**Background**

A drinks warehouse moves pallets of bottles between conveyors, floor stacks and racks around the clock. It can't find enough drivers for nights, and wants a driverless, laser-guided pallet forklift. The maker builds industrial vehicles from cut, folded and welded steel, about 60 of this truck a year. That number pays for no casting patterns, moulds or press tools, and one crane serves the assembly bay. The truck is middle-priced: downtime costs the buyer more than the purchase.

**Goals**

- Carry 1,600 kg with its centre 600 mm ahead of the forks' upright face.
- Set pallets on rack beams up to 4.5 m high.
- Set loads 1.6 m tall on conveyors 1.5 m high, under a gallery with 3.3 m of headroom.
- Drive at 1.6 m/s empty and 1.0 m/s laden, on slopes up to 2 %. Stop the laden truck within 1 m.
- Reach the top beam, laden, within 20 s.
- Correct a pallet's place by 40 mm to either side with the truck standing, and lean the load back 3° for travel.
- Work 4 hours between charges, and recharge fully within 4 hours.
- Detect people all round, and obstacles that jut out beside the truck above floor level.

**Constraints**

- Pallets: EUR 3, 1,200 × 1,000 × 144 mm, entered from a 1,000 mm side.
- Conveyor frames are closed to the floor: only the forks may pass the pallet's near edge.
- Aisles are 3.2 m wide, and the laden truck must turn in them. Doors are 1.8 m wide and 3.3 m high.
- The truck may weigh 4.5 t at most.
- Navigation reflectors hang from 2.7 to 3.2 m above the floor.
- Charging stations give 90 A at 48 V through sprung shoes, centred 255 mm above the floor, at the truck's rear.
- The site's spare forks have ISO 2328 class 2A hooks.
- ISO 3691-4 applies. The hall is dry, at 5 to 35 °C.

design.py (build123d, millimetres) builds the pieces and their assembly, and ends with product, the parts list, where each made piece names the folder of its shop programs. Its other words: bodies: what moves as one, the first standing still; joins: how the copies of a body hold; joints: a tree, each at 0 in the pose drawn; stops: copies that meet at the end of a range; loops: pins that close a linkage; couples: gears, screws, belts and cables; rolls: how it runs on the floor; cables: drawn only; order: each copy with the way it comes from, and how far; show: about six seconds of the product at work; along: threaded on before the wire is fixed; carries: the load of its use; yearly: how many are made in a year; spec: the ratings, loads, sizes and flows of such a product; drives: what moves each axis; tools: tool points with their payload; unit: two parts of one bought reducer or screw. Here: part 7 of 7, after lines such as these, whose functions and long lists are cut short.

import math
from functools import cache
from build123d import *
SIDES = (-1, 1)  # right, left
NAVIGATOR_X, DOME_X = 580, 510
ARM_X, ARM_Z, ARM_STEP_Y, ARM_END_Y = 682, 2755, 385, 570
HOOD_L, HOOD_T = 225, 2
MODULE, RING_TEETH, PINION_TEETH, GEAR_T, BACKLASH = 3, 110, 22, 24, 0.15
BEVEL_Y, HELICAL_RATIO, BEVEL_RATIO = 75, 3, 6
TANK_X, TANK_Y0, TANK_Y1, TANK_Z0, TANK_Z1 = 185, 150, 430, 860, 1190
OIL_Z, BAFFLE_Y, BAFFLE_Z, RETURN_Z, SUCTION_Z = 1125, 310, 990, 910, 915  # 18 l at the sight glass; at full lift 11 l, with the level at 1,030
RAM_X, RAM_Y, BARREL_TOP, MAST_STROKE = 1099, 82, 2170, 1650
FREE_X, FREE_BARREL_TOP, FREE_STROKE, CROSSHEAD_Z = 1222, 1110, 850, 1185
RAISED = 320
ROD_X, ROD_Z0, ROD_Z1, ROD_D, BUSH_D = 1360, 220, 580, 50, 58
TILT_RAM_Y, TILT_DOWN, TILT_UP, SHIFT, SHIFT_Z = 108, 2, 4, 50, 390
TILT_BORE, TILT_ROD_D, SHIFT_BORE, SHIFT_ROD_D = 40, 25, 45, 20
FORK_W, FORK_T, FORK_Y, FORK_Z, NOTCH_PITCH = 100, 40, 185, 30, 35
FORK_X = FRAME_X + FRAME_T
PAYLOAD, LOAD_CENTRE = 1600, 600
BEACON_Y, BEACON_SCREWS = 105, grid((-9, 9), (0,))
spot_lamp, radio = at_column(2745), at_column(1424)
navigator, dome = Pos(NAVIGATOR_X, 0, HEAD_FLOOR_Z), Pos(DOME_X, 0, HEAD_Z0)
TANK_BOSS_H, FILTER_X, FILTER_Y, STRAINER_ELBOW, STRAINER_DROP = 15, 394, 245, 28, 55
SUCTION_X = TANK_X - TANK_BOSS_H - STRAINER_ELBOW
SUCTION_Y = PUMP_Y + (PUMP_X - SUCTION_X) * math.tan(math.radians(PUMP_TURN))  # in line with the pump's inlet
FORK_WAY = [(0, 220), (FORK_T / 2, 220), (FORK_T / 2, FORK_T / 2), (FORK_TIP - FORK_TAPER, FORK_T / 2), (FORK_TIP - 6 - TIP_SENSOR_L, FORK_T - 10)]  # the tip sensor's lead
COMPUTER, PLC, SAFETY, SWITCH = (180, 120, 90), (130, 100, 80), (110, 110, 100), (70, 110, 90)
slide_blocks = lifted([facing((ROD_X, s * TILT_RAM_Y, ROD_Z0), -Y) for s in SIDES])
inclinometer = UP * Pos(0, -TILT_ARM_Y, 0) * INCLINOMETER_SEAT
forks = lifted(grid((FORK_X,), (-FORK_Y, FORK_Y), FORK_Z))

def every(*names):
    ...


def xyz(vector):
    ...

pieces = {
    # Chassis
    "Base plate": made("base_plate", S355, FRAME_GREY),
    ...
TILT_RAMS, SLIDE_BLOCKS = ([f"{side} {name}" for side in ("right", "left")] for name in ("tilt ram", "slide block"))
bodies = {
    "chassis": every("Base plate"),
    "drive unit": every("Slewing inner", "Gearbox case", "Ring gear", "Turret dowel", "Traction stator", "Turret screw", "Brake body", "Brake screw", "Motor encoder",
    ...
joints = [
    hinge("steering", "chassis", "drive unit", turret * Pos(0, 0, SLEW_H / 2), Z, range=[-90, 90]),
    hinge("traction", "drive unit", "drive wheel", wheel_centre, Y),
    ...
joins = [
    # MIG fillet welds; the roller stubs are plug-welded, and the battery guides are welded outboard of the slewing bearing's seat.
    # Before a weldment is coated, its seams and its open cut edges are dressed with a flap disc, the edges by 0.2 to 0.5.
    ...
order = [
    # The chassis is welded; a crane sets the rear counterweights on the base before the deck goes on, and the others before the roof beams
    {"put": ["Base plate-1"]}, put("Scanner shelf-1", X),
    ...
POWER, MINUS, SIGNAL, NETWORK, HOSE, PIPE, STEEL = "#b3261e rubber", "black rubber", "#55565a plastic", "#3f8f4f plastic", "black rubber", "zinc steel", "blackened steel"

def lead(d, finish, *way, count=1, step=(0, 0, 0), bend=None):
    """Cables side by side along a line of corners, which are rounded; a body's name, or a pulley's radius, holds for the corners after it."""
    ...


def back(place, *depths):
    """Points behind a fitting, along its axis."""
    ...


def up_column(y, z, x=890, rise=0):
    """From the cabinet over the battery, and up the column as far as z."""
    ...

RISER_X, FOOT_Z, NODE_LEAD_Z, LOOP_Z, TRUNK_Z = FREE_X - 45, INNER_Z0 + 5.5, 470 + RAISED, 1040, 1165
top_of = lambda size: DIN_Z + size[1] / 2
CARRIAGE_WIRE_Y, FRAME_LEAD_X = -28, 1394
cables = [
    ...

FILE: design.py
    *lead(5, SIGNAL, "carriage", (1340, -68, NODE_LEAD_Z), "tilt frame", (FRAME_LEAD_X, -68, NODE_LEAD_Z), (FRAME_LEAD_X, -68, 370 + RAISED),
          "fork frame", (FRAME_LEAD_X, 0, 345 + RAISED), (FRAME_LEAD_X, 0, 300 + RAISED), (FORK_X, 0, 300 + RAISED)),
    *lead(4, SIGNAL, "carriage", (1340, -107, NODE_LEAD_Z), "tilt frame", (FRAME_LEAD_X, -107, NODE_LEAD_Z), (FRAME_LEAD_X, -107, 320 + RAISED), *back(inclinometer, -44, -22)),
    *[wire for s, fork in zip(SIDES, forks) for _, knee, heel, *blade in [[fork * Pos(x, 0, z) for x, z in FORK_WAY]] for wire in lead(
        4, SIGNAL, "carriage", (1340, 5 * s - 54, NODE_LEAD_Z), "tilt frame", (FRAME_LEAD_X, 5 * s - 54, NODE_LEAD_Z), (FRAME_LEAD_X, 5 * s - 54, 400 + RAISED),
        "fork frame", *[(1407, s * y, z + RAISED) for y, z in ((12, 350), (12, 250), (FORK_Y, 250))], 13, knee, 30, heel, *blade)],
    # Column
    *lead(6, NETWORK, (100, 215, top_of(SWITCH)), (100, 215, TRUNK_Z), (100, 10, TRUNK_Z), *up_column(10, 2820), (662, 10, 2865), (662, 10, 2908),
        (NAVIGATOR_X + 37.7, 10, 2908)),
    *lead(5, NETWORK, (90, 228, top_of(SWITCH)), (90, 228, TRUNK_Z + 8), (90, 36, TRUNK_Z + 8), *up_column(36, 2820, 878, 8), (668, 36, 2865), (668, 36, 2910),
        (600, 62, 2910), (550, 50, 2910), (DOME_X, 0, 2910), dome),
    *lead(5, NETWORK, (110, 241, top_of(SWITCH)), (110, 241, TRUNK_Z + 15), (110, 0, TRUNK_Z + 15), (850, 0, TRUNK_Z + 15), (850, 0, 1432), radio),
    *lead(4, SIGNAL, (80, -12, top_of(PLC)), (80, -12, TRUNK_Z), *up_column(-12, 2690, 870), *back(spot_lamp, 35, 0)),
    *[wire for s in SIDES for wire in (
        *lead(6, SIGNAL, (114 + 4 * s, 135, top_of(SAFETY)), (114 + 4 * s, 135, TRUNK_Z - 10), (114 + 4 * s, s * 24, TRUNK_Z - 10), *up_column(s * 24, 2700, 900, -10),
              (ARM_X, s * 24, ARM_Z), (ARM_X, s * (ARM_END_Y + HOOD_T), ARM_Z)),
        *lead(4, SIGNAL, (ARM_X, s * (ARM_END_Y + BEACON_Y - 12), ARM_Z + 37), (ARM_X, s * (ARM_END_Y + BEACON_Y - 12), ARM_Z + 50)))],
]

# The rated load asks 134 bar of the free-lift cylinder, 172 of the mast's two and 141 of the tilt cylinders; empty, free lift takes 17 and the mast 40, so the forks always rise first.
# The pump gives 23 l/min. The carriage valve's two regulators give 2 degrees a second of tilt each way. Greased, the side shift asks 10 kN, and dry 20, of its 24.
# The safety controller weighs each load in the first 50 of lift, and stops lift and travel above 110 % of the rated load. It holds the laden truck still until the forks
# are raised 200, where the pallet clears the front scanner's field; then to 1.0 m/s with the load trailing, and to 0.3 m/s forks first or with the forks above 500.
# The drive wheel carries 21 kN empty and 10.4 laden. The brake's 5.4 kN, 10 % of the laden weight, stop the truck in 0.51 m on the level and 0.64 down a 2 % slope;
# with the load trailing, they ask a friction of 0.4, where the tread has 0.6. Forks first the wheel slides, and the truck stops from 0.3 m/s in 0.2 m.
RELIEF, CYLINDER_EFFICIENCY = 20, 0.95  # N/mm2
push = lambda d: round(RELIEF * CYLINDER_EFFICIENCY * math.pi * d * d / 4)
TILT_MOMENT, SHIFT_PULL = round(2 * push(TILT_BORE) * (ROD_Z1 - ROD_Z0) / 1000), push(SHIFT_BORE) - push(SHIFT_ROD_D)
product = {
    "name": "Laser-guided pallet forklift",
    "yearly": 60,
    "pieces": pieces,
    "bodies": bodies,
    "joins": joins,
    "joints": joints,
    "stops": [
        *[{"joint": "mast lift", "at": end, "between": ["Lift rod-1", "Lift barrel-1"]} for end in (0, MAST_STROKE)],
        *[{"joint": "free lift", "at": end - RAISED / 2, "between": ["Free-lift ram-1", "Free-lift barrel-1"]} for end in (0, FREE_STROKE)],
        *[{"joint": "side shift", "at": end, "between": ["Shift rod-1", "Shift barrel-1"]} for end in (-SHIFT, SHIFT)],
    ],
    "loops": [{"between": [name, "tilt frame"], "at": xyz(at.position), "axis": [0, 1, 0]} for name, at in zip(SLIDE_BLOCKS, slide_blocks)],
    "couples": [
        {"follows": "layshaft", "drive": "traction", "ratio": BEVEL_RATIO, "between": ["Gearbox layshaft-1", "Gearbox output-1"], "unit": True},
        {"follows": "traction rotor", "drive": "layshaft", "ratio": -HELICAL_RATIO, "between": ["Gearbox input-1", "Gearbox layshaft-1"], "unit": True},
        *[{"follows": name, "drive": "steering", "ratio": -RING_TEETH / PINION_TEETH, "between": [f"Steering pinion-{k}", "Ring gear-1"]}
          for k, name in enumerate(("steering pinion", "encoder pinion"), 1)],
        {"follows": "inner stage", "drive": "mast lift", "ratio": 1, "cable": True},
        {"follows": "carriage", "drive": "free lift", "ratio": 2, "cable": True},
    ],
    "drives": [
        {"joint": "traction", "by": ["Traction stator-1", "Traction rotor-1"], "rated": 410, "peak": 850, "speed": 600, "brake": True},
        {"joint": "steering", "by": ["Steering motor-1", "Steering motor shaft-1"], "rated": 420, "peak": 840, "speed": 90},
        # Mast lift and tilt have two cylinders each, and name one. No cylinder has a brake: shut seat valves hold the load
        {"joint": "mast lift", "by": ["Lift barrel-1", "Lift rod-1"], "rated": 2 * push(40), "peak": 2 * push(40), "speed": 150, "brake": True},
        {"joint": "free lift", "by": ["Free-lift barrel-1", "Free-lift ram-1"], "rated": push(60), "peak": push(60), "speed": 135, "brake": True},
        {"joint": "tilt", "by": ["Tilt barrel-1", "Tilt ram-1"], "rated": TILT_MOMENT, "peak": TILT_MOMENT, "speed": 2, "brake": True},
        {"joint": "side shift", "by": ["Shift barrel-1", "Shift rod-1"], "rated": SHIFT_PULL, "peak": SHIFT_PULL, "speed": 50, "brake": True},
    ],
    "rolls": {"along": [1, 0, 0], "wheels": [["traction", "Drive tyre-1"], *[[f"load wheel {k}", f"Load tyre-{k}"] for k in (1, 2, 3, 4)]], "driven_by": "traction"},
    "tools": [{"on": "Fork-1", "at": [FORK_X + FORK_T + LOAD_CENTRE, 0, FORK_Z + FORK_T + RAISED], "payload_kg": PAYLOAD}],
    "carries": [{"on": every("Fork"), "newtons": round(PAYLOAD * 9.81)}],
    "cables": cables,
    "order": order,
    "show": [
        {"move": {"free lift": -140}, "seconds": 0.5},
        {"move": {"free lift": 0, "tilt": 3, "steering": 50}, "seconds": 0.8},
        {"move": {"steering": 0}, "seconds": 0.4},
        {"move": {"traction": 400}, "seconds": 1},
        {"move": {"free lift": FREE_STROKE - RAISED / 2}, "seconds": 0.9},
        {"move": {"mast lift": 1000}, "seconds": 0.9},
        {"move": {"side shift": 45, "tilt": 0}, "seconds": 0.5},
        {"move": {"mast lift": 0, "side shift": 0}, "seconds": 0.7},
        {"move": {"free lift": 0, "traction": 0}, "seconds": 0.9},
    ],
    "spec": {"grams": 3600000, "volts": 48, "size": [None, 2 * (ARM_END_Y + HOOD_L), 2986],
             "flows": [{"of": "hydraulic oil", "bar": 0, "in": [FILTER_X, FILTER_Y, TANK_Z1 + 25], "out": xyz((SUCTION_X, SUCTION_Y, SUCTION_Z - STRAINER_DROP + 6)), "bore": 10}]},
}
